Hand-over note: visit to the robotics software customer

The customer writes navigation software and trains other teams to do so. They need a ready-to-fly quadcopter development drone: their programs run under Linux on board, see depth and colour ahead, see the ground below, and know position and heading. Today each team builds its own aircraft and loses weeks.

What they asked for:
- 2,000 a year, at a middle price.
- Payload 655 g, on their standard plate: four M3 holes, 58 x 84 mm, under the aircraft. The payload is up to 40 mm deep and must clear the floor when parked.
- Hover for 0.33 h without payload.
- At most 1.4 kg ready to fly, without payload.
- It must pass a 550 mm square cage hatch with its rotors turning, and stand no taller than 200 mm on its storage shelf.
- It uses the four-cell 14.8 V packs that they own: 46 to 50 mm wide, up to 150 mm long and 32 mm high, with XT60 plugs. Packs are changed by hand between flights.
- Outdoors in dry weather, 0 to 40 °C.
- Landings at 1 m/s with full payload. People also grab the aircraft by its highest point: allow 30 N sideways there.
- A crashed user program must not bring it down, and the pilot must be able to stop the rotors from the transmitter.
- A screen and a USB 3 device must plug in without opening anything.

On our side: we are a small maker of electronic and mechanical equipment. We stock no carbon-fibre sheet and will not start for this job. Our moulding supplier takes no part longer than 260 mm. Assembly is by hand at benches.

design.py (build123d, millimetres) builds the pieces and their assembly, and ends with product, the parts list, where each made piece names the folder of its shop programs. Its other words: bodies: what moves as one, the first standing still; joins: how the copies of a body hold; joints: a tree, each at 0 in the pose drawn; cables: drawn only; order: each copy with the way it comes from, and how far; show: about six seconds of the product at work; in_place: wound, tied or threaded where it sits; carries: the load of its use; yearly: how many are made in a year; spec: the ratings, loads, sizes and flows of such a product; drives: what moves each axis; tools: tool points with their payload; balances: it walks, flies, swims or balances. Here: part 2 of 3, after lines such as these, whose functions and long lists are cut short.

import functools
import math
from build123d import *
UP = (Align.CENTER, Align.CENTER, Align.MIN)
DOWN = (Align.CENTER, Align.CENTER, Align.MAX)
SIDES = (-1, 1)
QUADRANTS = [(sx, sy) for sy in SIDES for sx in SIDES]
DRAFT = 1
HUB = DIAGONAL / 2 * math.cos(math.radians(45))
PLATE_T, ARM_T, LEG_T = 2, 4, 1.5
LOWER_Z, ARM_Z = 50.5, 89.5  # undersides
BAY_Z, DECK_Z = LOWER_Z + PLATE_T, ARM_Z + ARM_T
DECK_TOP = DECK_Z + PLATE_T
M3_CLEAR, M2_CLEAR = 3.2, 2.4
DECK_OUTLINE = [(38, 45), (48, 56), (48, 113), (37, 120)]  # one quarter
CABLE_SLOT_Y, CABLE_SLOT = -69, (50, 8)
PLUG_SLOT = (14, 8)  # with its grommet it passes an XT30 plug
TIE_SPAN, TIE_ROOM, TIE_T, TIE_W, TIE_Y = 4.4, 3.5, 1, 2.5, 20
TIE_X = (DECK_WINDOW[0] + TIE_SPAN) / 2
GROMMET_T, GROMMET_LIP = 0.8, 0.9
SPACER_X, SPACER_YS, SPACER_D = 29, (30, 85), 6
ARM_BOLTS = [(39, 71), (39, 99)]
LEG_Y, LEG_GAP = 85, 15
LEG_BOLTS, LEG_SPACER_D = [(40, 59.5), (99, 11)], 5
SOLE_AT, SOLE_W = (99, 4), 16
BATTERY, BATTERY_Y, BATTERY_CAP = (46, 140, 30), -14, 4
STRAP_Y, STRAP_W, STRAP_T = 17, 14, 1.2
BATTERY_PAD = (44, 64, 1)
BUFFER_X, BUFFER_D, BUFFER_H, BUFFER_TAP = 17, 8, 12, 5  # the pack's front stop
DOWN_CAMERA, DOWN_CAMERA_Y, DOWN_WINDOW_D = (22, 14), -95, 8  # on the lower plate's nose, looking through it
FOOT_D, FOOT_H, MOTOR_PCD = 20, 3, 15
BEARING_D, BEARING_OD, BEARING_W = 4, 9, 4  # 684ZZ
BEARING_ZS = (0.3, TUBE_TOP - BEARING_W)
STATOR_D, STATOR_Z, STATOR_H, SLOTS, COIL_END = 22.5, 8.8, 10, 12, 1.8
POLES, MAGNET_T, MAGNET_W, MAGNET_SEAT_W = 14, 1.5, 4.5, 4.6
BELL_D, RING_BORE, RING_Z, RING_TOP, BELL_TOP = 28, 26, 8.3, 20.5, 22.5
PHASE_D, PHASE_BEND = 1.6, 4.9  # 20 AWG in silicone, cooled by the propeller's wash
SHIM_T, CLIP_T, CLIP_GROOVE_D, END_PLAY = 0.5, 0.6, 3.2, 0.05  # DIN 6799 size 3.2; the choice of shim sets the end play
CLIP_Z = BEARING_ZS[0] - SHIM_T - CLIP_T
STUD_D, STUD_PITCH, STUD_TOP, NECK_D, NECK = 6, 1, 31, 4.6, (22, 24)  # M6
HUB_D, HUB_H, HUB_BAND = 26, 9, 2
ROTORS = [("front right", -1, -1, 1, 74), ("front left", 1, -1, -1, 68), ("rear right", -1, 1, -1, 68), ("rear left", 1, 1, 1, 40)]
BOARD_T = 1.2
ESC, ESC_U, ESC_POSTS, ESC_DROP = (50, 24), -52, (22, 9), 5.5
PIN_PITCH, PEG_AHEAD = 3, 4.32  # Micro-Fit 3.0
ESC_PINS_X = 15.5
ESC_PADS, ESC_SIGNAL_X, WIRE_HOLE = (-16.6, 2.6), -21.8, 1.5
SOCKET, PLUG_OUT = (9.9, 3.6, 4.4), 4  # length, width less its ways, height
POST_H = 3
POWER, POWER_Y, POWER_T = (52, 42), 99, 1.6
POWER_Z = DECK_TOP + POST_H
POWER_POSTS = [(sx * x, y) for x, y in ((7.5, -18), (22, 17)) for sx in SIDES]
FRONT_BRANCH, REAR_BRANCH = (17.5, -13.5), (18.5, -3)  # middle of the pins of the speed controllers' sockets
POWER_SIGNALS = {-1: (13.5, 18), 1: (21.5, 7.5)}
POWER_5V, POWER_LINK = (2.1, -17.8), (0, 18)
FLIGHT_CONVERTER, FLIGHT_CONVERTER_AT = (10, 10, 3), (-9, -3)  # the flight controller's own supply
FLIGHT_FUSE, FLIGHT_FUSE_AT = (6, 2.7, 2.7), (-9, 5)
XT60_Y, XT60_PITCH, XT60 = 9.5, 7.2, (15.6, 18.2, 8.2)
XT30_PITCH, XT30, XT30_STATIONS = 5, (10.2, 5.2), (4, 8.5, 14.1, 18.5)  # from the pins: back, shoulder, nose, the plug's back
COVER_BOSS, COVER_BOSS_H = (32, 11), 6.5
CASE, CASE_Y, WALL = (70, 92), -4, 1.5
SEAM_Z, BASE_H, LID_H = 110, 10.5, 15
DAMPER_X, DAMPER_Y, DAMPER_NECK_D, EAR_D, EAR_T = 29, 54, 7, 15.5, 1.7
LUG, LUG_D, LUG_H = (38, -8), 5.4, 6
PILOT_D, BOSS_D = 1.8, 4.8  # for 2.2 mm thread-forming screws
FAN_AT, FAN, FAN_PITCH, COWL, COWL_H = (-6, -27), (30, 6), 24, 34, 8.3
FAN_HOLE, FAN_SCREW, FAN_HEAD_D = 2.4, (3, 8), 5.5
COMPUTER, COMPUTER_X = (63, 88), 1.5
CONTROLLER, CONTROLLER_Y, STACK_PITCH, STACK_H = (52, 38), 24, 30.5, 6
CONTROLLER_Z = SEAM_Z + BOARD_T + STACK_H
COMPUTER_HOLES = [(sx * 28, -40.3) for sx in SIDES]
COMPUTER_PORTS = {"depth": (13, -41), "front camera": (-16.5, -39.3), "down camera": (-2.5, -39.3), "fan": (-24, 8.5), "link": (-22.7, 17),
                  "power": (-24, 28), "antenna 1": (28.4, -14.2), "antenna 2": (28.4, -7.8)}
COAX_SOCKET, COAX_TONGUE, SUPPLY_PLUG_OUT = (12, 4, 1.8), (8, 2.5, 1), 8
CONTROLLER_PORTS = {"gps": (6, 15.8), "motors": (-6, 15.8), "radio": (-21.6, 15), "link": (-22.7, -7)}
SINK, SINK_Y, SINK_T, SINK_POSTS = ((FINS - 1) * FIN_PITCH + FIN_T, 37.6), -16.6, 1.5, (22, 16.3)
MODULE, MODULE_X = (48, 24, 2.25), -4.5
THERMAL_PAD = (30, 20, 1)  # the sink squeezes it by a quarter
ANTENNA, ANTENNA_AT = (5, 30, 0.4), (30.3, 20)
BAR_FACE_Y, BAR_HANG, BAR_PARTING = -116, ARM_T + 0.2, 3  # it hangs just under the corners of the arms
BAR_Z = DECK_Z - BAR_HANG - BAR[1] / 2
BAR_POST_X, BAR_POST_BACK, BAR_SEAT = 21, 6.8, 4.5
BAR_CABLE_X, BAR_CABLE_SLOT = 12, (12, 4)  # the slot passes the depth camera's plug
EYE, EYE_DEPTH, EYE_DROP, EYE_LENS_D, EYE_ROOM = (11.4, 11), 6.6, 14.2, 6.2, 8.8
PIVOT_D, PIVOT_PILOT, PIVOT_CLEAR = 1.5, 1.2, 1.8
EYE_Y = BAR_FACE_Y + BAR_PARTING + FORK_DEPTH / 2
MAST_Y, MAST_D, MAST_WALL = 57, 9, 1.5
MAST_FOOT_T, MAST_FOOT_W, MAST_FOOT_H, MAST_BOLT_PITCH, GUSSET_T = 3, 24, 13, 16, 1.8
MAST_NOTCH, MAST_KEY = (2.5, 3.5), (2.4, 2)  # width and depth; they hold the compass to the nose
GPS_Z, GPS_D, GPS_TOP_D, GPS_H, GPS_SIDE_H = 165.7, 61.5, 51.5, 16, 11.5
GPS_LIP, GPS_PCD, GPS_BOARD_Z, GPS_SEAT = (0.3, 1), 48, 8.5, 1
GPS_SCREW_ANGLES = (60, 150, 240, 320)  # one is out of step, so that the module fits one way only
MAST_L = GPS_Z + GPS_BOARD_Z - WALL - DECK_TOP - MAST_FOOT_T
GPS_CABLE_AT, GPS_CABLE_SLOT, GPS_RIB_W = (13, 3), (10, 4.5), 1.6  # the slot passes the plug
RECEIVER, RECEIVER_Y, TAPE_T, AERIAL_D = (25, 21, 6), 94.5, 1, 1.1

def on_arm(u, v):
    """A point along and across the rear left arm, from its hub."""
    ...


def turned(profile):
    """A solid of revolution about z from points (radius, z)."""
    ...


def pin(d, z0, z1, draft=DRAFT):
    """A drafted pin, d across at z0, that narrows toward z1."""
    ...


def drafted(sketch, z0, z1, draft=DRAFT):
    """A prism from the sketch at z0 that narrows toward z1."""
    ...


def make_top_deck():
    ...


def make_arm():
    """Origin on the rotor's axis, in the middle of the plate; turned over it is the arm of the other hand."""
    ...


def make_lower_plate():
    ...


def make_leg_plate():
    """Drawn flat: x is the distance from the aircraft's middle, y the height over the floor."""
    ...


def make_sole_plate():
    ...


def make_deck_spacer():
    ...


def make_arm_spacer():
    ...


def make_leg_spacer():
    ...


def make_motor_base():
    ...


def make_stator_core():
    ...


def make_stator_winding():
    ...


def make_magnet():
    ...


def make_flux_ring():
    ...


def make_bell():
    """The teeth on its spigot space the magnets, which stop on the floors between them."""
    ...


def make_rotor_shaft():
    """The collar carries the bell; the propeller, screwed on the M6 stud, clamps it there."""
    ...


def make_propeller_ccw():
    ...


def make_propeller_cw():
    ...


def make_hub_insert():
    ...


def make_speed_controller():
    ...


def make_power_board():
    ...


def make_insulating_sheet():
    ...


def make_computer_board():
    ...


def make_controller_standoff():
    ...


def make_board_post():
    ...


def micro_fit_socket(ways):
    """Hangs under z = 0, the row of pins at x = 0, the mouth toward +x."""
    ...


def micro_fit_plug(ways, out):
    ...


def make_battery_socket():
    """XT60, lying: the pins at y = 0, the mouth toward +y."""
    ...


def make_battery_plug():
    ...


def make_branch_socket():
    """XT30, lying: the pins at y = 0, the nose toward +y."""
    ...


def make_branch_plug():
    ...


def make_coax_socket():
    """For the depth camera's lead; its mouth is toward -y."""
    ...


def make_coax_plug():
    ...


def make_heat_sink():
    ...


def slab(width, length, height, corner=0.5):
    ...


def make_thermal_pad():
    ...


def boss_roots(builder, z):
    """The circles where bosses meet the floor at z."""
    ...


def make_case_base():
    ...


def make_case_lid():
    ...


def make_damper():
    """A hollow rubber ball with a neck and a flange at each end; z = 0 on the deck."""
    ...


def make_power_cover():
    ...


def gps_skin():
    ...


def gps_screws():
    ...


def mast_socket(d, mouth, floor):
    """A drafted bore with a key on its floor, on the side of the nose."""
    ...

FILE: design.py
def make_gps_cap():
    skin, r = gps_skin(), GPS_D / 2 - WALL
    room = turned([(0, 0), (r, 0), (r - 0.6, GPS_SIDE_H - 0.6), (GPS_TOP_D / 2 - 0.6, GPS_H - WALL), (0, GPS_H - WALL)])
    room = room.fillet(1, room.edges().filter_by(GeomType.CIRCLE).sort_by(Axis.Z)[1:])
    boss, pilot = pin(BOSS_D, GPS_H - 1.2, GPS_BOARD_Z + BOARD_T), pin(PILOT_D, GPS_BOARD_Z + BOARD_T, GPS_H - WALL, 0.5)
    with BuildPart() as cap:
        add(skin)
        add(room, mode=Mode.SUBTRACT)
        with gps_screws():
            add(boss)
            add(pilot, mode=Mode.SUBTRACT)
    return cap.part


def gps_floor_hollows():
    """What opens downward: the mast's socket and the seats of the screws."""
    return [mast_socket(MAST_D + 0.2, 0, GPS_BOARD_Z - WALL), *[place * pin(4.8, 0, GPS_SEAT) for place in gps_screws()]]


def make_gps_floor():
    disc = pin(GPS_D - 2 * WALL - 0.3, 0, WALL, 3)
    socket, hollows = pin(MAST_D + 0.25 + 2 * WALL, 0, GPS_BOARD_Z - 0.2), gps_floor_hollows()
    boss = turned([(0, 0), (3.8, 0), (3.7, GPS_SEAT + 1.3), (2.5, GPS_SEAT + 1.5), (2.4, GPS_BOARD_Z), (0, GPS_BOARD_Z)])
    rib = drafted(Pos(GPS_PCD / 4 + 1.5, 0) * Rectangle(GPS_PCD / 2 - 6.6, GPS_RIB_W), 0.5, GPS_BOARD_Z - 0.5)
    clearance = pin(M2_CLEAR + 0.1, GPS_BOARD_Z, 0, 0.5)
    with BuildPart() as floor:
        add([disc, socket])
        with gps_screws():
            add(boss)
            add(clearance, mode=Mode.SUBTRACT)
        fillet(boss_roots(floor, WALL), 0.4)
        with Locations(*[Rot(0, 0, angle) for angle in GPS_SCREW_ANGLES]):  # ribs from the socket to the bosses
            add(rib)
        add(hollows, mode=Mode.SUBTRACT)
        with BuildSketch(), Locations(GPS_CABLE_AT):
            SlotOverall(*GPS_CABLE_SLOT, rotation=90)
        extrude(amount=WALL, mode=Mode.SUBTRACT)
    return floor.part


def make_gps_module():
    with BuildPart() as module:
        Cylinder(27, BOARD_T, align=UP)
        with gps_screws():
            Hole(M2_CLEAR / 2)
        with Locations((0, 0, BOARD_T)):
            Box(25, 25, 4, align=UP)  # patch antenna
        with PolarLocations(16.5, 1, start_angle=sum(GPS_SCREW_ANGLES[1:3]) / 2):
            Box(12, 16, 2.4, align=DOWN)  # receiver
    return module.part


def make_mast():
    width, depth = MAST_NOTCH
    with BuildPart() as mast:
        Cylinder(MAST_D / 2, MAST_L, align=UP)
        Hole(MAST_D / 2 - MAST_WALL)
        with BuildSketch(Plane.XZ), Locations((0, 0), (0, MAST_L)):
            SlotOverall(2 * depth, width, rotation=90)
        extrude(amount=MAST_D, mode=Mode.SUBTRACT)
    return mast.part


def make_mast_foot():
    socket, bore = pin(MAST_D + 0.25 + 2 * WALL + 0.3, 0, MAST_FOOT_H), mast_socket(MAST_D + 0.25, MAST_FOOT_H, MAST_FOOT_T)
    toe, head = MAST_FOOT_W / 2 - 0.5, MAST_D / 2 + 1
    gussets = drafted(Rectangle(2 * toe, GUSSET_T), 0, MAST_FOOT_H) & turned([(0, 0), (toe, 0), (toe, MAST_FOOT_T), (head, MAST_FOOT_H - 0.5), (0, MAST_FOOT_H - 0.5)])
    with BuildPart() as foot:
        with BuildSketch():
            RectangleRounded(MAST_FOOT_W, MAST_FOOT_W, 4)
            with GridLocations(MAST_BOLT_PITCH, MAST_BOLT_PITCH, 2, 2):
                Circle(M3_CLEAR / 2, mode=Mode.SUBTRACT)
        extrude(amount=MAST_FOOT_T, taper=DRAFT)
        add(socket)
        with Locations(Rot(), Rot(0, 0, 90)):
            add(gussets)
        add(bore, mode=Mode.SUBTRACT)
    return foot.part


# ================================================================ battery and standard parts
def pack(length):
    with BuildPart() as part:
        with BuildSketch(Plane.XZ):
            with Locations((0, BATTERY[2] / 2)):
                RectangleRounded(BATTERY[0], BATTERY[2], 2)
        extrude(amount=length / 2, both=True)
    return part.part


def make_battery_pad():
    return slab(*BATTERY_PAD, 3)


def make_buffer():
    with BuildPart() as buffer:
        Cylinder(BUFFER_D / 2, BUFFER_H, align=UP)
        fillet(buffer.edges().sort_by(Axis.Z)[-1], 1)
        Cylinder(1.5, BUFFER_TAP, align=UP, mode=Mode.SUBTRACT)  # M3
    return buffer.part


def make_strap():
    """One loop round the pack and the lower plate; z = 0 on the plate."""
    height = BATTERY[2] + BATTERY_PAD[2] + PLATE_T
    with BuildPart() as strap:
        with BuildSketch(Plane.XZ):
            with Locations((0, height / 2 - PLATE_T)):
                RectangleRounded(BATTERY[0] + 2 * STRAP_T, height + 2 * STRAP_T, 1 + STRAP_T)
                RectangleRounded(BATTERY[0], height, 1, mode=Mode.SUBTRACT)
        extrude(amount=STRAP_W / 2, both=True)
    return strap.part


def make_cable_tie():
    """Round the strip of deck beside the window and the leads under it; z = 0 on the deck's underside. Its head lies in the window, clear of the battery."""
    with BuildPart() as tie:
        with BuildSketch(Plane.XZ), Locations((0, (PLATE_T - TIE_ROOM) / 2)):
            RectangleRounded(TIE_SPAN + 2 * TIE_T, PLATE_T + TIE_ROOM + 2 * TIE_T, TIE_T)
            Rectangle(TIE_SPAN, PLATE_T + TIE_ROOM, mode=Mode.SUBTRACT)
        extrude(amount=TIE_W / 2, both=True)
        with Locations((-TIE_SPAN / 2 - TIE_T, 0, 0)):
            Box(3, 4, 4, align=(Align.MAX, Align.CENTER, Align.CENTER))
    return tie.part


def make_aerial_tie():
    """Round a leg's spacer, along z, and the aerial beside it."""
    with BuildPart() as tie:
        with BuildSketch(), Locations((AERIAL_D / 2, 0)):
            SlotOverall(LEG_SPACER_D + AERIAL_D + 2 * TIE_T, LEG_SPACER_D + 2 * TIE_T)
            SlotOverall(LEG_SPACER_D + AERIAL_D, LEG_SPACER_D, mode=Mode.SUBTRACT)
        extrude(amount=TIE_W / 2, both=True)
        with Locations((0, LEG_SPACER_D / 2 + 2, 0)):
            Box(4, 3, 4)
    return tie.part


def edge_grommet(slot, plate):
    """Lines a slot where leads turn over the laminate's edge."""
    width, length = slot
    with BuildPart() as grommet:
        for z, height, lip in ((-GROMMET_T, GROMMET_T, GROMMET_LIP), (0, plate, 0), (plate, GROMMET_T, GROMMET_LIP)):
            with BuildSketch(Plane.XY.offset(z)):
                RectangleRounded(width + 2 * lip, length + 2 * lip, 2 + lip)
                RectangleRounded(width - 2 * GROMMET_T, length - 2 * GROMMET_T, 2 - GROMMET_T, mode=Mode.SUBTRACT)
            extrude(amount=height)
    return grommet.part


def sleeve(bore, d, length):
    with BuildPart() as part:
        Cylinder(d / 2, length, align=UP)
        Hole(bore / 2)
    return part.part


def screw(d, length, head_d, head_h, key, crown=0):
    """z = 0 under the head. crown: the width of a domed head's top; key: across the flats of its socket."""
    with BuildPart() as part:
        with BuildSketch(Plane.XZ):
            with BuildLine():
                rim, top = (head_d / 2, head_h * (0.2 if crown else 0.9)), ((crown or head_d * 0.9) / 2, head_h)
                Polyline(top, (0, head_h), (0, -length), (d / 2 - 0.3, -length), (d / 2, 0.3 - length), (d / 2, 0), (head_d / 2, 0), rim)
                RadiusArc(rim, top, -head_d * 0.6) if crown else Line(rim, top)
            make_face()
        revolve(axis=Axis.Z)
        with BuildSketch(Plane.XY.offset(head_h)):
            RegularPolygon(key / 2, 6, major_radius=False)
        extrude(amount=-0.6 * head_h, mode=Mode.SUBTRACT)
    return part.part


def make_fan_screw():
    d, length = FAN_SCREW
    return turned([(0, 0), (FAN_HEAD_D / 2, 0), (d / 2, (d - FAN_HEAD_D) / 2), (d / 2, 1 - length), (d / 4, -length), (0, -length)])


def make_lock_nut():
    with BuildPart() as nut:
        with BuildSketch():
            RegularPolygon(5.5 / 2, 6, major_radius=False)
        extrude(amount=2.4)
        Cylinder(2.6, 4, align=UP)
        Hole(1.5)
    return nut.part


def make_e_clip():
    with BuildPart() as clip:
        with BuildSketch():
            Circle(3.5)
            Circle(CLIP_GROOVE_D / 2, mode=Mode.SUBTRACT)
            with Locations((2, 0)):
                Rectangle(4, 2.7, mode=Mode.SUBTRACT)
        extrude(amount=CLIP_T)
    return clip.part


# ================================================================ places
SPACERS = [[(sx * SPACER_X, sy * y) for sx, sy in QUADRANTS] for y in SPACER_YS]
BOLTS = [(sx * x, sy * y) for sx, sy in QUADRANTS for x, y in ARM_BOLTS]
DAMPERS = [(sx * DAMPER_X, CASE_Y + sy * DAMPER_Y) for sx, sy in QUADRANTS]
MAST_BOLTS = [(sx * MAST_BOLT_PITCH / 2, MAST_Y + sy * MAST_BOLT_PITCH / 2) for sx, sy in QUADRANTS]
PLUG_SLOTS = [(s * FRONT_BRANCH[0], MAST_Y) for s in SIDES]
TAIL_Y = DECK_OUTLINE[-1][1]
BUFFERS = [(s * BUFFER_X, BATTERY_Y - (BATTERY[1] + BUFFER_D) / 2) for s in SIDES]
COVER_BOSSES = [(s * COVER_BOSS[0], COVER_BOSS[1]) for s in SIDES]
BAR_POSTS = [(s * BAR_POST_X, BAR_FACE_Y + BAR_POST_BACK) for s in SIDES]
ESC_HOLES = [(sx * ESC_POSTS[0], sy * ESC_POSTS[1]) for sx, sy in QUADRANTS]
ESC_PINS = [(ESC_PINS_X, k * PIN_PITCH) for k in (-1, 0, 1)]
ESC_WIRES = [(ESC_PADS[0], -pole * ESC_PADS[1]) for pole in (1, -1)]  # plus, minus
XT60_PINS = [(s * XT60_PITCH / 2, XT60_Y) for s in SIDES]
SINK_HOLES = [(sx * SINK_POSTS[0] - COMPUTER_X, SINK_Y + sy * SINK_POSTS[1]) for sx, sy in QUADRANTS]

FLIP = Rot(180, 0, 0)
FORWARD = Rot(90, 0, 0)
MOTORS = [Pos(sx * HUB, sy * HUB, DECK_Z) * Rot(0, 0, math.degrees(math.atan2(sy * on_arm(1, 0)[1], sx * on_arm(1, 0)[0]))) for _, sx, sy, _, _ in ROTORS]
BELLS = [Pos(sx * HUB, sy * HUB, DECK_Z) * Rot(0, 0, heading) for _, sx, sy, _, heading in ROTORS]
BELLS_CCW, BELLS_CW = ([place for place, rotor in zip(BELLS, ROTORS) if rotor[3] == hand] for hand in (1, -1))
ARMS = [Pos(sx * HUB, sy * HUB, ARM_Z + ARM_T / 2) * Rot(180 * (sy < 0), 180 * (sx < 0), 0) for sx, sy in QUADRANTS]
ESCS = [place * Pos(ESC_U, 0, -ARM_T - ESC_DROP - BOARD_T) for place in MOTORS]
BRANCHES = [Pos(sx * FRONT_BRANCH[0], FRONT_BRANCH[1]) * Rot(0, 0, 180) if sy < 0 else Pos(sx * REAR_BRANCH[0], REAR_BRANCH[1]) * Rot(0, 0, -90 * sx) for sx, sy in QUADRANTS]
LEGS = [Pos(0, sy * LEG_Y, 0) * Rot(0, 0, 180 * (sx < 0)) * FORWARD for sx, sy in QUADRANTS]
AT_CASE = Pos(0, CASE_Y, SEAM_Z)
AT_COMPUTER = AT_CASE * Pos(COMPUTER_X, 0, 0)
AT_CONTROLLER = Pos(COMPUTER_X, CASE_Y + CONTROLLER_Y, CONTROLLER_Z)
AT_SINK = AT_CASE * Pos(0, SINK_Y, BOARD_T + POST_H)
AT_MODULE = AT_COMPUTER * Pos(MODULE_X, SINK_Y, BOARD_T)
AT_DEPTH_PORT = AT_COMPUTER * Pos(*COMPUTER_PORTS["depth"], BOARD_T)
AT_SUPPLY_PORT = AT_COMPUTER * Pos(*COMPUTER_PORTS["power"]) * Rot(0, 0, 180)
AT_FAN = AT_CASE * Pos(*FAN_AT, LID_H + COWL_H)
AT_POWER = Pos(0, POWER_Y, POWER_Z)
AT_BRANCHES = [AT_POWER * place * Pos(0, 0, POWER_T) for place in BRANCHES]
AT_XT60 = AT_POWER * Pos(0, XT60_Y) * Rot(0, 180, 0)  # under the board, 20 below the blades
AT_BAR = Pos(0, BAR_FACE_Y, BAR_Z) * FORWARD
AT_EYE = Pos(0, EYE_Y, BAR_Z - EYE_DROP) * FORWARD
AT_GPS = Pos(0, MAST_Y, GPS_Z)


# ================================================================ harness
def lead(d, finish, points):
    """A cable of the frame through points; it runs straight out of its two ends."""
    points = [Vector(p) for p in points]
    ways = [(b - a).normalized() for a, b in zip(points, points[1:])]
    ways = [ways[0], *[(a + b).normalized() for a, b in zip(ways, ways[1:])], ways[-1]]
    return {"d": d, "finish": finish, "through": [["frame", [round(v, 2) for v in p], [round(v, 3) for v in w]] for p, w in zip(points, ways)]}


def seen(place, *points):
    return [(place * Pos(*p)).position for p in points]


def bend(centre, radius, *angles):
    """Points (u, z) on a loop of cable."""
    return [(centre[0] + radius * math.cos(math.radians(a)), centre[1] + radius * math.sin(math.radians(a))) for a in angles]


def phase_leads(motor):
    """From the windings over the arm, down through its slot, and back into the plug."""
    mouth, level = ESC_U + ESC_PINS_X + SOCKET[0] - 2 + PLUG_OUT, -ARM_T - ESC_DROP - BOARD_T - SOCKET[2] / 2
    leads = []
    for k in (-1, 0, 1):
        over, under = bend((-21.8, 0.7), PHASE_BEND, 90, 130, 170, 210, 250), bend((-14.2 + 0.6 * k, -12.6), PHASE_BEND, 70, 30, -10, -50, -90, -130)
        way = [(-5.5, 4 * k, 6.4), (-12, 3 * k, 5.4), *[(u, 2 * k, z) for u, z in over], *[(u, PIN_PITCH * k, z) for u, z in under]]
        leads.append(lead(PHASE_D, "black rubber", seen(motor, *way, (mouth + 3.4, PIN_PITCH * k, level - 0.7), (mouth, PIN_PITCH * k, level))))
    return leads


def controller_leads(esc, branch, sx, sy):
    """Plus, minus and the serial lead to the power board: tied under the deck from the front, through the arm from the rear."""
    leads, x, y = [], FRONT_BRANCH[0], POWER_Y + REAR_BRANCH[1]
    tied = lambda aside, drop: [(sx * TIE_X + aside, along, DECK_Z - drop) for along in (-TIE_Y - 12, -TIE_Y, TIE_Y, TIE_Y + 12)]
    for pole, finish, pad in zip((1, -1), ("red rubber", "black rubber"), ESC_WIRES):
        start, aside = seen(esc, (*pad, BOARD_T + 1.2), (pad[0] - 3, pad[1], BOARD_T + 1.4)), -1.1 * pole
        end = seen(branch, *[(pole * XT30_PITCH / 2, XT30_STATIONS[-1] + out, XT30[1] / 2) for out in (2, 0)])
        if sy < 0:
            way = [(sx * 52 + aside, -84, 87.5), *[(sx * u + aside, v + 0.7 * sx * aside, z) for u, v, z in ((46, -64, 87.5), (26, -47, 89.5))], *tied(aside, 1.3),
                   (sx * 18.5 + aside, 43, 90.8), (sx * x + 1.2 * aside, 51.5, 91.2), (sx * x + 1.5 * aside, 56.5, 95.5), (sx * x + 2 * aside, 60.3, 101)]
        else:
            way = [(sx * along, y + sx * aside * spread - ahead, z) for along, spread, ahead, z in ((56, 1.6, 1.2, 87.8), (53, 1.5, 1.2, 94.5), (48.8, 1.8, 0.6, 100), (43.5, 2.1, 0, 102.4))]
        leads.append(lead(2, finish, start + way + end))
    start = seen(esc, (-ESC[0] / 2, 0, -1.5), (-ESC[0] / 2 - 2, 0, -1.2))
    if sy < 0:
        way = [(sx * 51.5, -82, 84.5), (sx * 45, -62, 85.5), (sx * 26, -47, 87), *tied(0, 2.8), (sx * 18.5, 45, 88.4), (sx * x, 57.5, 88.8), (sx * x, 62, 94),
               (sx * x, 62.3, 101), (sx * x, 66.5, 106.3), (sx * x, 78, 107), (sx * 15.5, 103, 109.2)]
    else:
        way = [(sx * 53, y - 4.3, 85.3), (sx * 54.6, y - 6.2, 92), (sx * 52, y - 6.5, 100), (sx * 44, y - 3.5, 105.6), (sx * 36, y - 1, 106.4), (sx * 28, y, 106.6), (sx * 23, y + 2.5, 108)]
    socket = sx * POWER_SIGNALS[sy][0], POWER_SIGNALS[sy][1]
    return leads + [lead(1.2, "grey rubber", start + way + port(AT_POWER, socket, POWER_T + 4.3, (0, -0.9, 2.9), (0, -4.6, 4.9))[::-1])]


def port(place, at, z, *steps):
    """A plug's place on a board, and the first points of its lead."""
    return seen(place, (*at, z), *[(at[0] + dx, at[1] + dy, z + dz) for dx, dy, dz in steps])


def supply_leads():
    """From the pack to its plug, and the computer's 5 V: soldered to the power board on the bench, plugged at the case."""
    rear, mouth = BATTERY_Y + BATTERY[1] / 2, SOCKET[0] - 2 + SUPPLY_PLUG_OUT
    plug = POWER_Y + XT60_Y + XT60[1] + 6.2, POWER_Z - XT60[2] / 2
    leads = []
    for s, finish in ((1, "#8c1c1c rubber"), (-1, "black rubber")):
        x = -s * XT60_PITCH / 2
        leads.append(lead(3.2, finish, [(14 + x, rear, 72 - 4 * s), (14 + x, rear + 8, 72 - 4 * s), (13 + x, rear + 26, 64 - 3 * s), (6 + x, 108, 63),
                                        *[(x, y, z) for y, z in bend((plug[0] + 4, plug[1] - 13), 13, -75, -40, -5, 30, 60, 90)], (x, *plug)]))
        turn = [(u, v, -SOCKET[2] / 2) for u, v in bend((mouth + 2, -7.5), 7.5 - s * PIN_PITCH / 2, 90, 45, 0)]
        leads.append(lead(1.6, finish, [*seen(AT_SUPPLY_PORT, (mouth, -s * PIN_PITCH / 2, -SOCKET[2] / 2), *turn), (-46 + s, 48, 104), (-38 + s, 61 - s, 103.5),
                                        (-27, 68 - s, 107), (-17.5, 69 - s, 108.6), (-8 + s, 69.5 - s, 106.5),
                                        *port(AT_POWER, (s * POWER_5V[0], POWER_5V[1]), POWER_T + 0.8, (0, -4.5, 0.6))[::-1]]))
    return leads


def camera_leads():
    """All three rise through the deck's front slot to sockets on the front edge of the computer board, clear of its sink."""
    bar_back, mouth = BAR_FACE_Y + BAR_SEAT, -1.5 * COAX_SOCKET[1]
    leads = [lead(2.2, "#c8c2b8 rubber", [(BAR_CABLE_X, bar_back, BAR_Z), (BAR_CABLE_X, bar_back + 9, BAR_Z), (10, -88, 87.5), (6.5, -76, 88.3), (6, CABLE_SLOT_Y + 0.5, 94.5),
                                          (9, -64.5, 103), (13, -59, 110.3), *port(AT_DEPTH_PORT, (0, mouth), 1.1, (0, -3, 0))[::-1]])]
    for name, way in (("front camera", [(0, EYE_Y + 2.4, BAR_Z - EYE_DROP), (0, -102, BAR_Z - EYE_DROP + 1), (-7, -93, 81)]),
                      ("down camera", [(0, DOWN_CAMERA_Y + 4, BAY_Z + TAPE_T + 2.5), (0, DOWN_CAMERA_Y + 4, 64), (-1, -89, 85)])):
        x = COMPUTER_X + COMPUTER_PORTS[name][0]
        leads.append(lead(0.4, "black rubber", [*way, (x, -81, 88), (x, CABLE_SLOT_Y - 2, 91), (x, CABLE_SLOT_Y + 3, 100), (x, -59, 110.5),
                                                *port(AT_COMPUTER, COMPUTER_PORTS[name], BOARD_T + 1, (0, -8, 0))[::-1]]))
    return leads

def lid_leads():
    """The fan's and the antennas' leads lie in loops behind the fins: they are plugged with the lid lying beside the case."""
    (x, y), ceiling, above = ANTENNA_AT, LID_H - WALL - ANTENNA[2], BOARD_T + 1.5
    front, high = y - ANTENNA[1] / 2, ceiling - 0.6

    def loop(centre, along, *angles):
        return [(u, along, z) for u, z in bend((centre, high - 3), 3, *angles)]

    ways = {"antenna 1": [(-x, front, ceiling), (1 - x, front - 3, high), (5 - x, 0.4, high), (0, 0.4, high), (x - 8, 0.4, high), (x - 4, 0.2, high), (x + 1, -3.5, 10.5), (x + 1.8, -8, 5.5)],
            "antenna 2": [(x, front, ceiling), (x - 1, front - 1.8, high), (x - 4, 2, high), (x - 8, 2, high), (-9, 2, high), *loop(-12, 2, 90, 135, 180, 225, 270),
                          (-9, 2, high - 6), (15, 3.4, 6.4), (x - 4, 3, 5.4), (x - 0.4, -1, 4.2)]}
    leads = [lead(0.8, "black rubber", seen(AT_CASE, *way) + port(AT_COMPUTER, COMPUTER_PORTS[name], BOARD_T + 1.4, (0, 2, 0.2))[::-1]) for name, way in ways.items()]
    way = [(-16, -7, high - 0.1), (-15, -3, high), (-10, -1, high), (7, -1, high), *loop(10, -1, 90, 45, 0, -45, -90), (7, -1, high - 6), (0, 2, 7.8), (-8, 3.8, 5), (-18, 3.2, 3)]
    return leads + [lead(1, "black rubber", [*port(AT_FAN, (-8, FAN[0] / 2 - 3), -WALL - FAN[1], (-0.6, 1.2, -2.2)), *seen(AT_CASE, *way),
                                             *port(AT_COMPUTER, COMPUTER_PORTS["fan"], above, *[(u, v, 0) for u, v in bend((-4, -3), 3, 90, 135, 180, 225, 270)])[::-1]])]


def system_leads():
    above, rise, slot = BOARD_T + 1.5, STACK_H + BOARD_T, -FRONT_BRANCH[0]
    level, (hip_x, hip_z) = DECK_Z - TAPE_T - RECEIVER[2] / 2, LEG_BOLTS[0]
    tied = hip_x + (LEG_SPACER_D + AERIAL_D) / 2
    aerial = [(RECEIVER[0] / 2, 5.5, level), (17, 5.5, level), (27, 5.5, 87), (tied - 2, 5.5, hip_z + 12), *[(tied, y, z) for y, z in bend((1.5, hip_z + 4), 4, 0, -45, -90)],
              *[(tied, y, z) for y, z in bend((-1.5, hip_z - 4), 4, 90, 135, 180)], *[(tied - 1, y, z) for y, z in bend((-1.5, 50.5), 4, 180, 225, 270)], (tied - 1, 10, 46.5), (tied - 1, 49, 46.5)]
    return [
        lead(3, "#3a3a3c rubber", [*port(AT_GPS, GPS_CABLE_AT, GPS_BOARD_Z, (0, 0, -GPS_BOARD_Z)), (8.5, 59, 150), (7, 57, 133), (7.5, 50, 122),
                                   *port(AT_CONTROLLER, CONTROLLER_PORTS["gps"], above + 0.3, (0, 6, 0))[::-1]]),
        lead(1.6, "black rubber", [*port(AT_POWER, POWER_LINK, POWER_T + 4.3, (0, -1.3, 3.1), (0, -6.5, 5.2), (0, -26, 0.4), (0, -41, -0.2)), (-2, 71.5, 106.5), (-6.5, 66, 113), (-8.5, 56, 119),
                                   *port(AT_CONTROLLER, CONTROLLER_PORTS["motors"], above, (0, 6, 0))[::-1]]),
        lead(1.2, "grey rubber", [(-6, RECEIVER_Y - RECEIVER[1] / 2, level), (-6, 78, level), (-11, 66, 87), (-15.6, 60.3, 89.5), (slot, 59.6, 95), (slot, 59.6, 103), (-18, 57, 113),
                                  *port(AT_CONTROLLER, CONTROLLER_PORTS["radio"], above, (0, 6, 0))[::-1]]),
        lead(1, "grey rubber", port(AT_COMPUTER, COMPUTER_PORTS["link"], above, *[(x, 0, z) for x, z in bend((-5, rise / 2), rise / 2, 270, 225, 180, 135, 90)], (0, 0, rise))),
        # The receiver's two aerials run down the rear legs; their last 31 mm stand out behind the frame, in free air.
        *[lead(AERIAL_D, "grey rubber", [(s * x, LEG_Y + y, z) for x, y, z in aerial]) for s in SIDES],
    ]


# ================================================================ the product
def copies(name, first, last=None):
    return [f"{name}-{k}" for k in range(first, (last or first) + 1)]


def share(name, k, count):
    """The copies that belong to the k-th rotor or leg."""
    return copies(name, (k - 1) * count + 1, k * count)


def handed(name, k):
    hand = ROTORS[k - 1][3]
    return f"{name} {'CCW' if hand > 0 else 'CW'}-{sum(rotor[3] == hand for rotor in ROTORS[:k])}"


def put(names, way=None, travel=20):
    names = [names] if isinstance(names, str) else names
    return {"put": names, "from": [round(v, 4) for v in way], "travel": travel} if way else {"put": names}


def group(name, *steps):
    return {"group": name, "steps": list(steps)}


ABOVE, BELOW, AHEAD, BEHIND = (0, 0, 1), (0, 0, -1), (0, -1, 0), (0, 1, 0)
FOUR = (1, 2, 3, 4)


def arm_steps(k):
    """One motor, its speed controller and the arm that carries them. The bell is balanced with putty once its magnets are bonded.

    No press force passes the balls. The shaft goes into the upper bearing while the lower seat is empty, so that a tube backs the inner ring.
    The lower bearing follows under a punch that bears on both its rings, with a fork behind the foot and an anvil behind the stud.
    """
    outer, inner = share("Bearing outer ring", k, 2), share("Bearing inner ring", k, 2)
    return [
        group(f"bell {k}", put(f"Rotor bell-{k}"), put(handed("Rotor shaft", k), BELOW, 30), put(f"Flux ring-{k}", BELOW, 40), put(share("Magnet", k, POLES), BELOW, 30)),
        group(f"motor {k}", put(f"Motor base-{k}"), put([outer[1], inner[1]], ABOVE), put([f"Stator core-{k}", f"Stator winding-{k}"], ABOVE),
              put(f"@bell {k}", ABOVE, 30), put([outer[0], inner[0]], BELOW), put(f"Shim washer-{k}", BELOW),
              put(f"E-clip-{k}", tuple(-BELLS[k - 1].x_axis.direction))),
        group(f"controller {k}", put(f"Speed controller board-{k}"), put(f"Motor socket-{k}", BELOW), put(share("Controller standoff", k, 4), ABOVE)),
        group(f"arm {k}", put(f"Arm-{k}"), *[put(f"Arm grommet-{k - 2}", ABOVE)] * (k > 2), put(f"@motor {k}", ABOVE), put(share("Motor screw, thread lock", k, 4), BELOW), put(f"@controller {k}", BELOW),
              put(share("Controller screw, thread lock", k, 4), ABOVE), put(f"Motor plug-{k}", tuple(MOTORS[k - 1].x_axis.direction), 10)),
        group(f"propeller {k}", put(handed("Hub insert", k)), put(handed("Propeller", k), ABOVE)),
    ]


def leg_steps(k):
    plates, screws = share("Leg plate", k, 2), share("Leg screw, thread lock", k, 4)
    way = -QUADRANTS[k - 1][0]
    return group(f"leg {k}", put(plates[0]), put(share("Leg spacer", k, 2), (0, way, 0)), put(screws[:2], (0, -way, 0)), put(f"Sole plate-{k}", (0, way, 0)),
                 put(plates[1], (0, way, 0)), put(screws[2:], (0, way, 0)))


def made(folder, material, finish, **more):
    return {"folder": folder, "material": material, "finish": finish, **more}


def bought(name, finish, material, grams, **more):
    return {"bought": name, "finish": finish, "material": material, "grams": grams, **more}


def thread(male, d, pitch, z0, z1, x=0):
    return {"male": male, "d": d, "pitch": pitch, "from": [x, 0, z0], "to": [x, 0, z1]}


LAMINATE, CARBON = "G10 laminate", "#38383c plastic"
TIN, WHITE, GREY, BLUE = "#c9cbcc tin", "#eeeeee plastic", "#4c5155 plastic", "#1787a8 anodised aluminium"
STUD = [thread(True, STUD_D, STUD_PITCH, NECK[1], STUD_TOP)]
STATOR = "wound brushless stator 22.5 x 10, 12 slots, 780 rpm/V, 14.8 V 150 W"
# A flight pack has no circuit of its own: the power board's six fuses guard it against a short, the flight controller lands on
# low voltage, and it is charged off the aircraft on a balancing charger. Its balance lead is left out
PACK = "lithium polymer battery 4S 14.8 V 4 Ah 25 C"


product = {
    "name": "Quadcopter development drone",
    "yearly": 2000,
    "pieces": {
        "Lower plate": made("lower_plate", LAMINATE, CARBON),
        "Top deck": made("top_deck", LAMINATE, CARBON),
        "Arm": made("arm", LAMINATE, CARBON),
        "Leg plate": made("leg_plate", LAMINATE, CARBON),
        "Sole plate": made("sole_plate", LAMINATE, CARBON),
        "Leg spacer": made("leg_spacer", "aluminium 6061-T6", "aluminium"),
        "Deck spacer": made("deck_spacer", "aluminium 6061-T6", BLUE),
        "Arm spacer": made("arm_spacer", "aluminium 6061-T6", BLUE),
        "Motor base": made("motor_base", "aluminium 7075-T6", "#1c1c1e anodised aluminium"),
        "Rotor bell": made("rotor_bell", "aluminium 6061-T6", "#1c1c1e anodised aluminium"),
        "Flux ring": made("flux_ring", "mild steel S235", "black paint"),
        "Rotor shaft CCW": made("rotor_shaft_ccw", "stainless steel 303", "stainless steel", threads=STUD),
        "Rotor shaft CW": made("rotor_shaft_cw", "stainless steel 303", "stainless steel", threads=STUD),
        "Propeller CCW": made("propeller_ccw", "PA6-GF30", "#8d969a plastic"),
        "Propeller CW": made("propeller_cw", "PA6-GF30", "#8d969a plastic"),
        "Speed controller board": made("speed_controller", "FR4", "black plastic"),
        "Controller standoff": made("controller_standoff", "brass C360", "brass"),
        "Power board": made("power_board", "FR4", "black plastic"),
        "Insulating sheet": made("insulating_sheet", "PET", "black plastic"),  # self-adhesive
        "Power cover": made("power_cover", "ASA", "#2c2c30 plastic"),
        "Battery pad": made("battery_pad", "rubber", "black rubber"),  # self-adhesive
        "Power board post": made("board_post", "brass C360", TIN),
        "Heat sink post": made("board_post", "brass C360", TIN),
        "Computer board": made("computer_board", "FR4", "green plastic"),
        "Flight controller board": made("flight_controller", "FR4", "green plastic"),
        "Heat sink": made("heat_sink", "aluminium 6063-T6", "aluminium"),
        "Thermal pad": made("thermal_pad", "silicone", "grey rubber"),  # a soft, filled grade of 3 W/m K with one tacky face
        "Case base": made("case_base", "ASA", WHITE),
        "Case lid": made("case_lid", "ASA", WHITE),
        "Camera housing": made("camera_housing", "ASA", WHITE),
        "Camera face": made("camera_face", "acrylic", "#444244 plastic"),
        "Camera block": made("camera_block", "ASA", WHITE),
        "Mast foot": made("mast_foot", "PA6-GF30", GREY),
        "Mast": made("mast", LAMINATE, GREY),
        "GPS floor": made("gps_floor", "ASA", GREY),
        "GPS cap": made("gps_cap", "ASA", GREY),
        "Stator core": bought(STATOR, "steel", "electrical steel M270-35A", 13.5),
        "Stator winding": bought(STATOR, "copper", "copper", 10),
        "Magnet": bought("arc magnet NdFeB N42SH 4.5 x 10 x 1.5", "nickel", "steel", 0.5),
        "Bearing outer ring": {"bought": "BEARING 684"},
        "Bearing inner ring": {"bought": "BEARING 684"},
        "Shim washer": bought("shim washer 4 x 5.6 x 0.5", "brass", "brass", 0.05),
        "E-clip": {"bought": "DIN6799 3.2"},
        # Each hub is run up by hand and tightens under its motor's torque: a left-hand thread where the rotor turns clockwise.
        # The speed controllers freewheel and never brake, so the torque never turns round.
        "Hub insert CCW": bought("knurled moulding insert M6 x 9, right-hand", "brass", "brass", 1.6, threads=[thread(False, STUD_D, STUD_PITCH, 0, HUB_H)]),
        "Hub insert CW": bought("knurled moulding insert M6 x 9, left-hand", "brass", "brass", 1.6, threads=[thread(False, STUD_D, STUD_PITCH, 0, HUB_H)]),
        "Motor socket": bought("Micro-Fit 3.0 socket, 3 ways, right angle, 8.5 A rms", WHITE, "PA6", 0.9),
        "Motor plug": bought("Micro-Fit 3.0 keyed plug with latch, 3 ways, 8.5 A rms", WHITE, "PA6", 0.8),
        "Battery socket": bought("XT60 socket for boards, right angle, 60 A", "yellow plastic", "PA6", 4),
        "Battery plug": bought("XT60 keyed plug, 60 A", "yellow plastic", "PA6", 4),
        "Flight converter": bought("solder-down step-down converter 10 x 10 x 3, 18 V in, 5 V 1 A out", "black plastic", "FR4", 0.8),
        "Flight fuse": bought("surface-mount fuse 6 x 2.7 x 2.7, 2 A, 32 V", WHITE, "FR4", 0.1),
        "Branch socket": bought("XT30 socket for boards, right angle, 15 A", "yellow plastic", "PA6", 1.5),
        "Branch plug": bought("XT30 keyed plug, 15 A", "yellow plastic", "PA6", 1.2),
        "Supply socket": bought("Micro-Fit 3.0 socket, 2 ways, right angle, 8.5 A rms", "black plastic", "PA6", 0.7),
        "Supply plug": bought("Micro-Fit 3.0 keyed plug with latch, 2 ways, 8.5 A rms", "black plastic", "PA6", 0.7),
        "Depth socket": bought("micro-coaxial socket, 12 ways at 0.5, right angle", "steel", "PA6", 0.2),
        "Depth plug": bought("micro-coaxial keyed plug with friction lock, 12 ways at 0.5", "steel", "PA6", 0.2),
        "Computer module": bought("solder-down system-on-module 48 x 24: quad-core x86, 4 GB memory, 32 GB flash, clock, power management, 2 x 2 wireless, 5 V 6 W", "steel", "FR4", 6),
        "Fan": bought("fan 30 x 30 x 6, 5 V 0.5 W", "black plastic", "PBT-GF30", 5),
        "Wireless antenna": bought("self-adhesive dual-band antenna 30 x 5", "black plastic", "PET", 0.5),
        "Damping ball": bought("rubber damping ball 15 x 13, necks 7", "black rubber", "silicone", 1.5),
        "Depth camera": bought("stereo depth camera module with projector and colour imager, USB 3, 5 V 1.6 W", "black plastic", "aluminium", 9),
        "Front camera": bought("8 MP camera module 8.5 x 8.5", "#30343c plastic", "PC", 1),
        "Down camera": bought("VGA global-shutter camera module 22 x 14", "black plastic", "PC", 2),
        "Camera tape": bought("double-sided foam tape 22 x 14 x 1", "black rubber", "foam", 0.1),
        "GPS module": bought("GPS receiver and compass module 54 mm with patch antenna, 5 V", "green plastic", "FR4", 18),
        "Radio receiver": bought("serial radio receiver 2.4 GHz with antenna diversity, 3.3 V", "black plastic", "ABS", 4),
        "Foam tape": bought("double-sided foam tape 25 x 21 x 1", "black rubber", "foam", 0.2),
        "Battery": bought(PACK, "#22a84a plastic", "PVC", 375),
        "Battery end cap": bought(PACK, "black plastic", "PVC", 5),
        "Battery strap": bought("hook-and-loop strap 14 x 200", "black rubber", "fabric", 3),
        "Cable tie": bought("cable tie 2.5 x 100", "black plastic", "PA6", 0.2),
        "Aerial tie": bought("cable tie 2.5 x 100", "black plastic", "PA6", 0.2),
        "Grommet": bought("rubber edge grommet for a slot 50 x 8 in 2 mm plate", "black rubber", "rubber", 0.5),
        "Deck grommet": bought("rubber edge grommet for a slot 14 x 8 in 2 mm plate", "black rubber", "rubber", 0.2),
        "Arm grommet": bought("rubber edge grommet for a slot 14 x 8 in 4 mm plate", "black rubber", "rubber", 0.25),
        "Battery buffer": bought("rubber buffer 8 x 12 with M3 insert", "black rubber", "rubber", 1.2, threads=[thread(False, 3, 0.5, 0, BUFFER_TAP)]),
        "Stack spacer": bought("nylon spacer 2.4 x 4.2 x 6", WHITE, "PA6", 0.1),
        "Camera spacer": bought("nylon spacer 2.4 x 4.2 x 4.2", "grey plastic", "PA6", 0.05),
        "Leg screw, thread lock": {"bought": "ISO7380 M3x8", "finish": "stainless steel"},
        "Spacer screw, thread lock": {"bought": "ISO7380 M3x8", "finish": "blackened steel"},
        "Arm screw, thread lock": {"bought": "ISO7380 M3x12", "finish": "blackened steel"},
        "Mast screw": {"bought": "ISO7380 M3x10"},
        "Buffer screw, thread lock": {"bought": "ISO7380 M3x6", "finish": "blackened steel"},
        "Motor screw, thread lock": {"bought": "ISO4762 M3x8", "finish": "zinc steel"},
        "Controller screw, thread lock": {"bought": "ISO7045 M2x8", "finish": "blackened steel"},
        "Board screw, thread lock": {"bought": "ISO7045 M2x6", "finish": "blackened steel"},
        "Sink screw, thread lock": {"bought": "ISO7045 M2x5", "finish": "blackened steel"},
        "Lock nut": {"bought": "ISO10511 M3"},
        "Case screw": {"bought": "TAPPING 2.2x6.5"},
        "Housing screw": {"bought": "TAPPING 2.2x13", "finish": "blackened steel"},
        "Stack screw": {"bought": "TAPPING 2.2x13"},
        "GPS screw": {"bought": "TAPPING 2.2x13", "finish": "blackened steel"},
        "Pivot screw": {"bought": "TAPPING 1.5x7"},
        "Fan screw": bought("countersunk thread-forming screw 3 x 8", "zinc steel", "steel", 0.4, threads=[thread(True, FAN_SCREW[0], -1.3, -WALL, -FAN_SCREW[1])]),
    },
    "bodies": {"frame": [], **{
        f"{rotor[0]} rotor": [f"Rotor bell-{k}", f"Flux ring-{k}", *share("Magnet", k, POLES), *share("Bearing inner ring", k, 2), f"Shim washer-{k}", f"E-clip-{k}",
                              *[handed(name, k) for name in ("Rotor shaft", "Propeller", "Hub insert")]] for k, rotor in zip(FOUR, ROTORS)}},
    "joins": [
        *[join for k in FOUR for join in (
            [f"Stator core-{k}", f"Motor base-{k}", "glue"], [f"Flux ring-{k}", f"Rotor bell-{k}", "glue"], [handed("Rotor shaft", k), f"Rotor bell-{k}", "press"],
            [handed("Propeller", k), handed("Hub insert", k), "overmould"], [f"E-clip-{k}", handed("Rotor shaft", k), "snap"],
            [f"Motor socket-{k}", f"Speed controller board-{k}", "solder"], [f"Motor plug-{k}", f"Motor socket-{k}", "snap"], [f"Cable tie-{k}", "Top deck-1", "tie"],
            [f"Branch socket-{k}", "Power board-1", "solder"], [f"Branch plug-{k}", f"Branch socket-{k}", "press"],
            [f"Power board post-{k}", "Power board-1", "solder"], [f"Heat sink post-{k}", "Computer board-1", "solder"],
            [f"Damping ball-{k}", "Top deck-1", "snap"], [f"Damping ball-{k}", "Case base-1", "snap"],
            *[[ring, f"Motor base-{k}", "press"] for ring in share("Bearing outer ring", k, 2)],
            *[[ring, handed("Rotor shaft", k), "press"] for ring in share("Bearing inner ring", k, 2)],  # a light press, js5; the shoulder and the clip locate the shaft
            *[[magnet, f"Flux ring-{k}", "glue"] for magnet in share("Magnet", k, POLES)],
            *[[standoff, f"Speed controller board-{k}", "solder"] for standoff in share("Controller standoff", k, 4)])],
        # The XT and micro-coaxial plugs pull out by hand; the friction of their contacts holds them, drawn as a tight shell
        ["Battery plug-1", "Battery socket-1", "press"], ["Depth plug-1", "Depth socket-1", "press"], ["Supply plug-1", "Supply socket-1", "snap"],
        *[[part, "Computer board-1", "solder"] for part in ("Computer module-1", "Depth socket-1", "Supply socket-1")],
        *[join for k in (1, 2) for join in ([f"Deck grommet-{k}", "Top deck-1", "snap"], [f"Arm grommet-{k}", f"Arm-{k + 2}", "snap"], [f"Aerial tie-{k}", f"Leg spacer-{2 * k + 3}", "tie"])],
        ["Insulating sheet-1", "Top deck-1", "glue"], ["Battery pad-1", "Lower plate-1", "glue"],
        ["Flight converter-1", "Power board-1", "solder"], ["Flight fuse-1", "Power board-1", "solder"],
        ["Battery socket-1", "Power board-1", "solder"], ["Battery end cap-1", "Battery-1", "glue"],
        ["Grommet-1", "Top deck-1", "snap"], ["Thermal pad-1", "Heat sink-1", "glue"],
        ["Wireless antenna-1", "Case lid-1", "glue"], ["Wireless antenna-2", "Case lid-1", "glue"],
        ["Depth camera-1", "Camera housing-1", "glue"], ["Camera face-1", "Depth camera-1", "glue"], ["Front camera-1", "Camera block-1", "glue"],
        ["Mast-1", "Mast foot-1", "glue"], ["Mast-1", "GPS floor-1", "glue"],
        ["Foam tape-1", "Top deck-1", "glue"], ["Radio receiver-1", "Foam tape-1", "glue"],
        ["Camera tape-1", "Lower plate-1", "glue"], ["Down camera-1", "Camera tape-1", "glue"],
        *[[strap, held, "tie"] for strap in copies("Battery strap", 1, 2) for held in ("Battery-1", "Lower plate-1")],
    ],
    "joints": [{"name": name, "type": "hinge", "on": "frame", "moves": f"{name} rotor", "at": [sx * HUB, sy * HUB, DECK_Z + STATOR_Z], "axis": [0, 0, 1]}
               for name, sx, sy, _, _ in ROTORS],
    "drives": [{"joint": rotor[0], "by": [f"Stator core-{k}", f"Flux ring-{k}"], "rated": 0.09, "peak": 0.12, "speed": 9000 * 6, "brake": False}
               for k, rotor in zip(FOUR, ROTORS)],
    "tools": [{"on": "Lower plate-1", "at": [0, 0, LOWER_Z], "payload_kg": 0.655}],
    "carries": [{"on": ["Lower plate-1"], "newtons": 6.4}],
    "balances": True,
    # Rails
    #   PACK  battery, 14.8 V (16.8 full), 12.6 A in hover and 42 A at the peak: XT60 -> power board -> a 15 A fuse and an XT30 for each speed controller,
    #         5 A for the computer's converter, 2 A for the flight controller's
    #   +5V   step-down converter on the power board, 4 A: two leads and a latched plug -> computer board (module, fan, depth camera, ports)
    #   +5VF  a second converter there, 1 A: six-core lead -> flight controller, GPS. The serial link between the computers carries no supply
    #   +9V   a regulator on each speed controller, for its gate drivers
    #   +3V3  a regulator on each speed controller, on the flight controller (sensors, receiver) and on the computer board (cameras, card)
    # Motors: three phase leads each -> keyed plug -> the speed controller's six MOSFETs; it finds the rotor from the back EMF. No brakes, no encoders.
    #   Its shunt holds the motor to 10 A (8.2 A rms a phase, 0.12 N m) and stops a blocked one.
    # Speed controllers: four-core lead -> power board -> flight controller, which also reads the battery's voltage through that lead.
    #   A resistor at each of the power board's sockets tells the controller its corner, and so its address and its way of turning.
    # GPS and compass, radio receiver -> flight controller; flight controller -> computer module by a serial link with five-way plugs, which fit no other socket.
    # Depth camera -> USB 3 in a micro-coaxial lead; front and down camera -> CSI-2 ribbons; fan and two antennas -> their sockets on the computer board.
    # There is no stop button: the rotors stay still until the radio arms them, which a buzzer sounds, and the radio's kill switch stops them.
    #   On a lost signal the aircraft returns and lands. The battery's plug, reached from under the tail, isolates everything.
    "cables": [*[cable for motor, esc, branch, (sx, sy) in zip(MOTORS, ESCS, AT_BRANCHES, QUADRANTS) for cable in phase_leads(motor) + controller_leads(esc, branch, sx, sy)],
               *supply_leads(), *camera_leads(), *lid_leads(), *system_leads()],
    "order": [
        *[step for k in FOUR for step in arm_steps(k)],
        *[leg_steps(k) for k in FOUR],
        group("front camera", put("Camera block-1"), put("Front camera-1", BEHIND)),
        group("camera bar", put("Camera housing-1"), put("Depth camera-1", AHEAD), put("Camera face-1", AHEAD), put("@front camera", BELOW),
              put("Pivot screw-1", (-1, 0, 0)), put("Pivot screw-2", (1, 0, 0))),
        group("power", put("Power board-1"), put("Battery socket-1", BELOW), put(["Flight converter-1", "Flight fuse-1"], ABOVE), put(copies("Branch socket", 1, 4), ABOVE), put(copies("Power board post", 1, 4), BELOW)),
        group("GPS", put("GPS floor-1"), put("GPS module-1", ABOVE), put("GPS cap-1", ABOVE), put(copies("GPS screw", 1, 4), BELOW), put("Mast-1", BELOW)),
        group("computer", put("Computer board-1"), put(["Computer module-1", "Depth socket-1"], ABOVE), put(copies("Heat sink post", 1, 4), ABOVE), put("Supply socket-1", BELOW)),
        group("sink", put("Heat sink-1"), put("Thermal pad-1", BELOW)),
        group("lid", put("Case lid-1"), put("Fan-1", BELOW, 30), put(copies("Fan screw", 1, 4), ABOVE), put(copies("Wireless antenna", 1, 2), BELOW)),
        group("case", put("Case base-1"), put("@computer", ABOVE), put(copies("Case screw", 1, 2), ABOVE), put("@sink", ABOVE), put(copies("Sink screw, thread lock", 1, 4), ABOVE),
              put(copies("Stack spacer", 1, 4), ABOVE), put("Flight controller board-1", ABOVE), put(copies("Stack screw", 1, 4), ABOVE)),
        group("deck", put("Top deck-1"), put(["Grommet-1", *copies("Deck grommet", 1, 2)], ABOVE), *[put(f"@arm {k}", BELOW, 50) for k in FOUR],
              put(copies("Arm screw, thread lock", 1, 8), ABOVE), put(copies("Lock nut", 1, 8), BELOW),
              put("Mast foot-1", ABOVE), put(copies("Mast screw", 1, 4), ABOVE), put(copies("Lock nut", 9, 12), BELOW), put("Insulating sheet-1", ABOVE),
              put("@power", ABOVE), put(copies("Board screw, thread lock", 1, 4), BELOW), put("Foam tape-1", BELOW), put("Radio receiver-1", BELOW),
              put(copies("Camera spacer", 1, 2), BELOW), put("@camera bar", BELOW), put(copies("Housing screw", 1, 2), ABOVE),
              *[put(f"Branch plug-{k}", tuple(AT_BRANCHES[k - 1].y_axis.direction), 10) for k in FOUR], {"put": copies("Cable tie", 1, 4), "in_place": "tied"}),
        put("Lower plate-1"), put("Battery pad-1", ABOVE), put("Camera tape-1", ABOVE), put("Down camera-1", ABOVE),
        put(copies("Battery buffer", 1, 2), ABOVE), put(copies("Buffer screw, thread lock", 1, 2), BELOW),
        put(copies("Deck spacer", 1, 4) + copies("Arm spacer", 1, 4), ABOVE), put(copies("Spacer screw, thread lock", 1, 8), BELOW),
        *[{"put": [f"@leg {k}"], "path": [[0, 0, 6], [QUADRANTS[k - 1][0] * 30, 0, 0]]} for k in FOUR],
        put("@deck", ABOVE, 40), put(copies("Spacer screw, thread lock", 9, 12) + copies("Arm screw, thread lock", 9, 12), ABOVE),
        {"put": copies("Aerial tie", 1, 2), "in_place": "tied"},
        # The case goes on open; every lead is plugged before the lid and the cover close over it.
        put(copies("Damping ball", 1, 4), ABOVE), put("@case", ABOVE), put("Depth plug-1", AHEAD, 10), put("Supply plug-1", (-1, 0, 0)),
        put("@lid", ABOVE), put(copies("Case screw", 3, 4), ABOVE), put("Power cover-1", ABOVE), put(copies("Case screw", 5, 6), BELOW), put("@GPS", ABOVE),
        put(["Battery-1", "Battery end cap-1"], BEHIND, 180), {"put": copies("Battery strap", 1, 2), "in_place": "threaded"}, put("Battery plug-1", BEHIND),
        *[put(f"@propeller {k}", ABOVE) for k in FOUR],
    ],
    "show": [{"move": {name: hand * turns * 360 for name, _, _, hand, _ in ROTORS}, "seconds": seconds, "steady": True} for turns, seconds in ((1, 1.5), (4, 1.5), (12, 3))],
    # 897 g of aircraft and 380 g of battery
    "spec": {"grams": 1277, "volts": 14.8, "watts": 187, "run_hours": 0.316, "celsius": [0, 40], "rpm": 5700, "use": "outdoor",
             "loads": [{"on": "Motor base-1", "newtons": 7.9, "way": [0, 0, 1]}, {"on": "GPS cap-1", "newtons": 30, "way": [0, 1, 0]}]},
}

if __name__ == "__main__":
    arm, leg_plate, sole_plate = make_arm(), make_leg_plate(), make_sole_plate()
    deck_spacer, arm_spacer, leg_spacer = make_deck_spacer(), make_arm_spacer(), make_leg_spacer()
    motor_base, core, winding, bell, flux_ring = make_motor_base(), make_stator_core(), make_stator_winding(), make_bell(), make_flux_ring()
    magnet, shaft, insert, e_clip = make_magnet(), make_rotor_shaft(), make_hub_insert(), make_e_clip()
    outer_ring, inner_ring, shim = sleeve(5.8, BEARING_OD, BEARING_W), sleeve(BEARING_D, 5.6, BEARING_W), sleeve(BEARING_D, 5.6, SHIM_T)
    propeller_ccw, propeller_cw = make_propeller_ccw(), make_propeller_cw()
    esc, standoff, board_post = make_speed_controller(), make_controller_standoff(), make_board_post()
    motor_socket, motor_plug, branch_socket, branch_plug = micro_fit_socket(3), micro_fit_plug(3, PLUG_OUT), make_branch_socket(), make_branch_plug()
    deck_grommet, arm_grommet, buffer, aerial_tie = edge_grommet(PLUG_SLOT, PLATE_T), edge_grommet(PLUG_SLOT, ARM_T), make_buffer(), make_aerial_tie()
    damper, strap, tie, lock_nut, fan_screw = make_damper(), make_strap(), make_cable_tie(), make_lock_nut(), make_fan_screw()
    stack_sleeve, camera_sleeve, antenna = sleeve(M2_CLEAR, 4.2, STACK_H), sleeve(M2_CLEAR, 4.2, BAR_HANG), slab(*ANTENNA)
    button_6, button_8, button_10, button_12 = (screw(3, length, 5.7, 1.65, 2, 2.6) for length in (6, 8, 10, 12))
    cap_8, (pan_5, pan_6, pan_8) = screw(3, 8, 5.5, 3, 2.5), (screw(2, length, 4, 1.6, 1.5, 2.4) for length in (5, 6, 8))
    tapping = {length: screw(2.2, length, 4.2, 1.8, 1.5, 2.8) for length in (6.5, 13)}
    pivot_screw = screw(PIVOT_D, 7, 2.85, 1.2, 1.1, 2)

    assembly = Compound(children=[
        Pos(0, 0, LOWER_Z) * make_lower_plate(),  # Lower plate-1
        Pos(0, 0, DECK_Z) * make_top_deck(),  # Top deck-1
        *[place * arm for place in ARMS],  # Arm
        *[place * Pos(0, 0, s * (LEG_GAP + LEG_T) / 2) * leg_plate for place in LEGS for s in SIDES],  # Leg plate
        *[Pos(sx * SOLE_AT[0], sy * LEG_Y, SOLE_AT[1]) * sole_plate for sx, sy in QUADRANTS],  # Sole plate
        *[place * Pos(*at, -LEG_GAP / 2) * leg_spacer for place in LEGS for at in LEG_BOLTS],  # Leg spacer
        *[Pos(*at, BAY_Z) * deck_spacer for at in SPACERS[0]],  # Deck spacer
        *[Pos(*at, BAY_Z) * arm_spacer for at in SPACERS[1]],  # Arm spacer
        *[place * Pos(*at) * turn * Pos(0, 0, LEG_GAP / 2 + LEG_T) * button_8 for place in LEGS for turn in (FLIP, Rot()) for at in LEG_BOLTS],  # Leg screw, thread lock
        *[Pos(*at, LOWER_Z) * FLIP * button_8 for at in SPACERS[0] + SPACERS[1]],  # Spacer screw, thread lock
        *[Pos(*at, DECK_TOP) * button_8 for at in SPACERS[0]],  # Spacer screw, thread lock
        *[Pos(*at, DECK_TOP) * button_12 for at in BOLTS + SPACERS[1]],  # Arm screw, thread lock
        *[Pos(*at, ARM_Z) * FLIP * lock_nut for at in BOLTS],  # Lock nut
        *[Pos(*at, DECK_Z) * FLIP * lock_nut for at in MAST_BOLTS],  # Lock nut
        *[place * motor_base for place in MOTORS],  # Motor base
        *[place * Pos(0, 0, STATOR_Z) * core for place in MOTORS],  # Stator core
        *[place * Pos(0, 0, STATOR_Z) * winding for place in MOTORS],  # Stator winding
        *[place * Pos(0, 0, z) * outer_ring for place in MOTORS for z in BEARING_ZS],  # Bearing outer ring
        *[place * Pos(0, 0, z) * inner_ring for place in MOTORS for z in BEARING_ZS],  # Bearing inner ring
        *[place * at * Pos(0, 0, -ARM_T) * FLIP * cap_8 for place in MOTORS for at in PolarLocations(MOTOR_PCD / 2, 4)],  # Motor screw, thread lock
        *[place * bell for place in BELLS],  # Rotor bell
        *[place * Pos(0, 0, RING_Z) * flux_ring for place in BELLS],  # Flux ring
        *[place * Rot(0, 0, k * 360 / POLES) * Pos(0, 0, STATOR_Z) * magnet for place in BELLS for k in range(POLES)],  # Magnet
        *[place * shaft for place in BELLS_CCW],  # Rotor shaft CCW
        *[place * shaft for place in BELLS_CW],  # Rotor shaft CW
        *[place * Pos(0, 0, CLIP_Z + CLIP_T) * shim for place in BELLS],  # Shim washer
        *[place * Pos(0, 0, CLIP_Z) * e_clip for place in BELLS],  # E-clip
        *[place * Pos(0, 0, BELL_TOP) * propeller_ccw for place in BELLS_CCW],  # Propeller CCW
        *[place * Pos(0, 0, BELL_TOP) * propeller_cw for place in BELLS_CW],  # Propeller CW
        *[place * Pos(0, 0, BELL_TOP) * insert for place in BELLS_CCW],  # Hub insert CCW
        *[place * Pos(0, 0, BELL_TOP) * insert for place in BELLS_CW],  # Hub insert CW
        *[place * esc for place in ESCS],  # Speed controller board
        *[place * Pos(*at, BOARD_T) * standoff for place in ESCS for at in ESC_HOLES],  # Controller standoff
        *[place * Pos(ESC_U + x, y, 0) * pan_8 for place in MOTORS for x, y in ESC_HOLES],  # Controller screw, thread lock
        *[place * Pos(ESC_PINS_X, 0, 0) * motor_socket for place in ESCS],  # Motor socket
        *[place * Pos(ESC_PINS_X, 0, 0) * motor_plug for place in ESCS],  # Motor plug
        AT_POWER * make_power_board(),  # Power board-1
        *[AT_POWER * Pos(*at) * FLIP * board_post for at in POWER_POSTS],  # Power board post
        *[Pos(x, POWER_Y + y, DECK_Z) * FLIP * pan_6 for x, y in POWER_POSTS],  # Board screw, thread lock
        AT_XT60 * make_battery_socket(),  # Battery socket-1
        AT_XT60 * make_battery_plug(),  # Battery plug-1
        AT_POWER * Pos(*FLIGHT_CONVERTER_AT, POWER_T) * slab(*FLIGHT_CONVERTER),  # Flight converter-1
        AT_POWER * Pos(*FLIGHT_FUSE_AT, POWER_T) * slab(*FLIGHT_FUSE),  # Flight fuse-1
        *[place * branch_socket for place in AT_BRANCHES],  # Branch socket
        *[place * branch_plug for place in AT_BRANCHES],  # Branch plug
        Pos(0, POWER_Y, DECK_TOP) * make_insulating_sheet(),  # Insulating sheet-1
        Pos(0, POWER_Y, DECK_TOP) * make_power_cover(),  # Power cover-1
        *[Pos(*at, DECK_TOP) * damper for at in DAMPERS],  # Damping ball
        AT_CASE * make_case_base(),  # Case base-1
        AT_CASE * make_case_lid(),  # Case lid-1
        AT_COMPUTER * make_computer_board(),  # Computer board-1
        AT_MODULE * slab(*MODULE),  # Computer module-1
        AT_DEPTH_PORT * make_coax_socket(),  # Depth socket-1
        AT_DEPTH_PORT * make_coax_plug(),  # Depth plug-1
        AT_SUPPLY_PORT * micro_fit_socket(2),  # Supply socket-1
        AT_SUPPLY_PORT * micro_fit_plug(2, SUPPLY_PLUG_OUT),  # Supply plug-1
        AT_MODULE * Pos(0, 0, POST_H - THERMAL_PAD[2]) * make_thermal_pad(),  # Thermal pad-1
        AT_SINK * make_heat_sink(),  # Heat sink-1
        *[AT_COMPUTER * Pos(*at, BOARD_T) * board_post for at in SINK_HOLES],  # Heat sink post

        *[AT_COMPUTER * Pos(*at, BOARD_T + POST_H + SINK_T) * pan_5 for at in SINK_HOLES],  # Sink screw, thread lock
        *[AT_COMPUTER * Pos(*at, BOARD_T) * tapping[6.5] for at in COMPUTER_HOLES],  # Case screw
        *[AT_CASE * Pos(s * LUG[0], LUG[1], WALL) * tapping[6.5] for s in SIDES],  # Case screw
        *[Pos(x, POWER_Y + y, DECK_Z) * FLIP * tapping[6.5] for x, y in COVER_BOSSES],  # Case screw
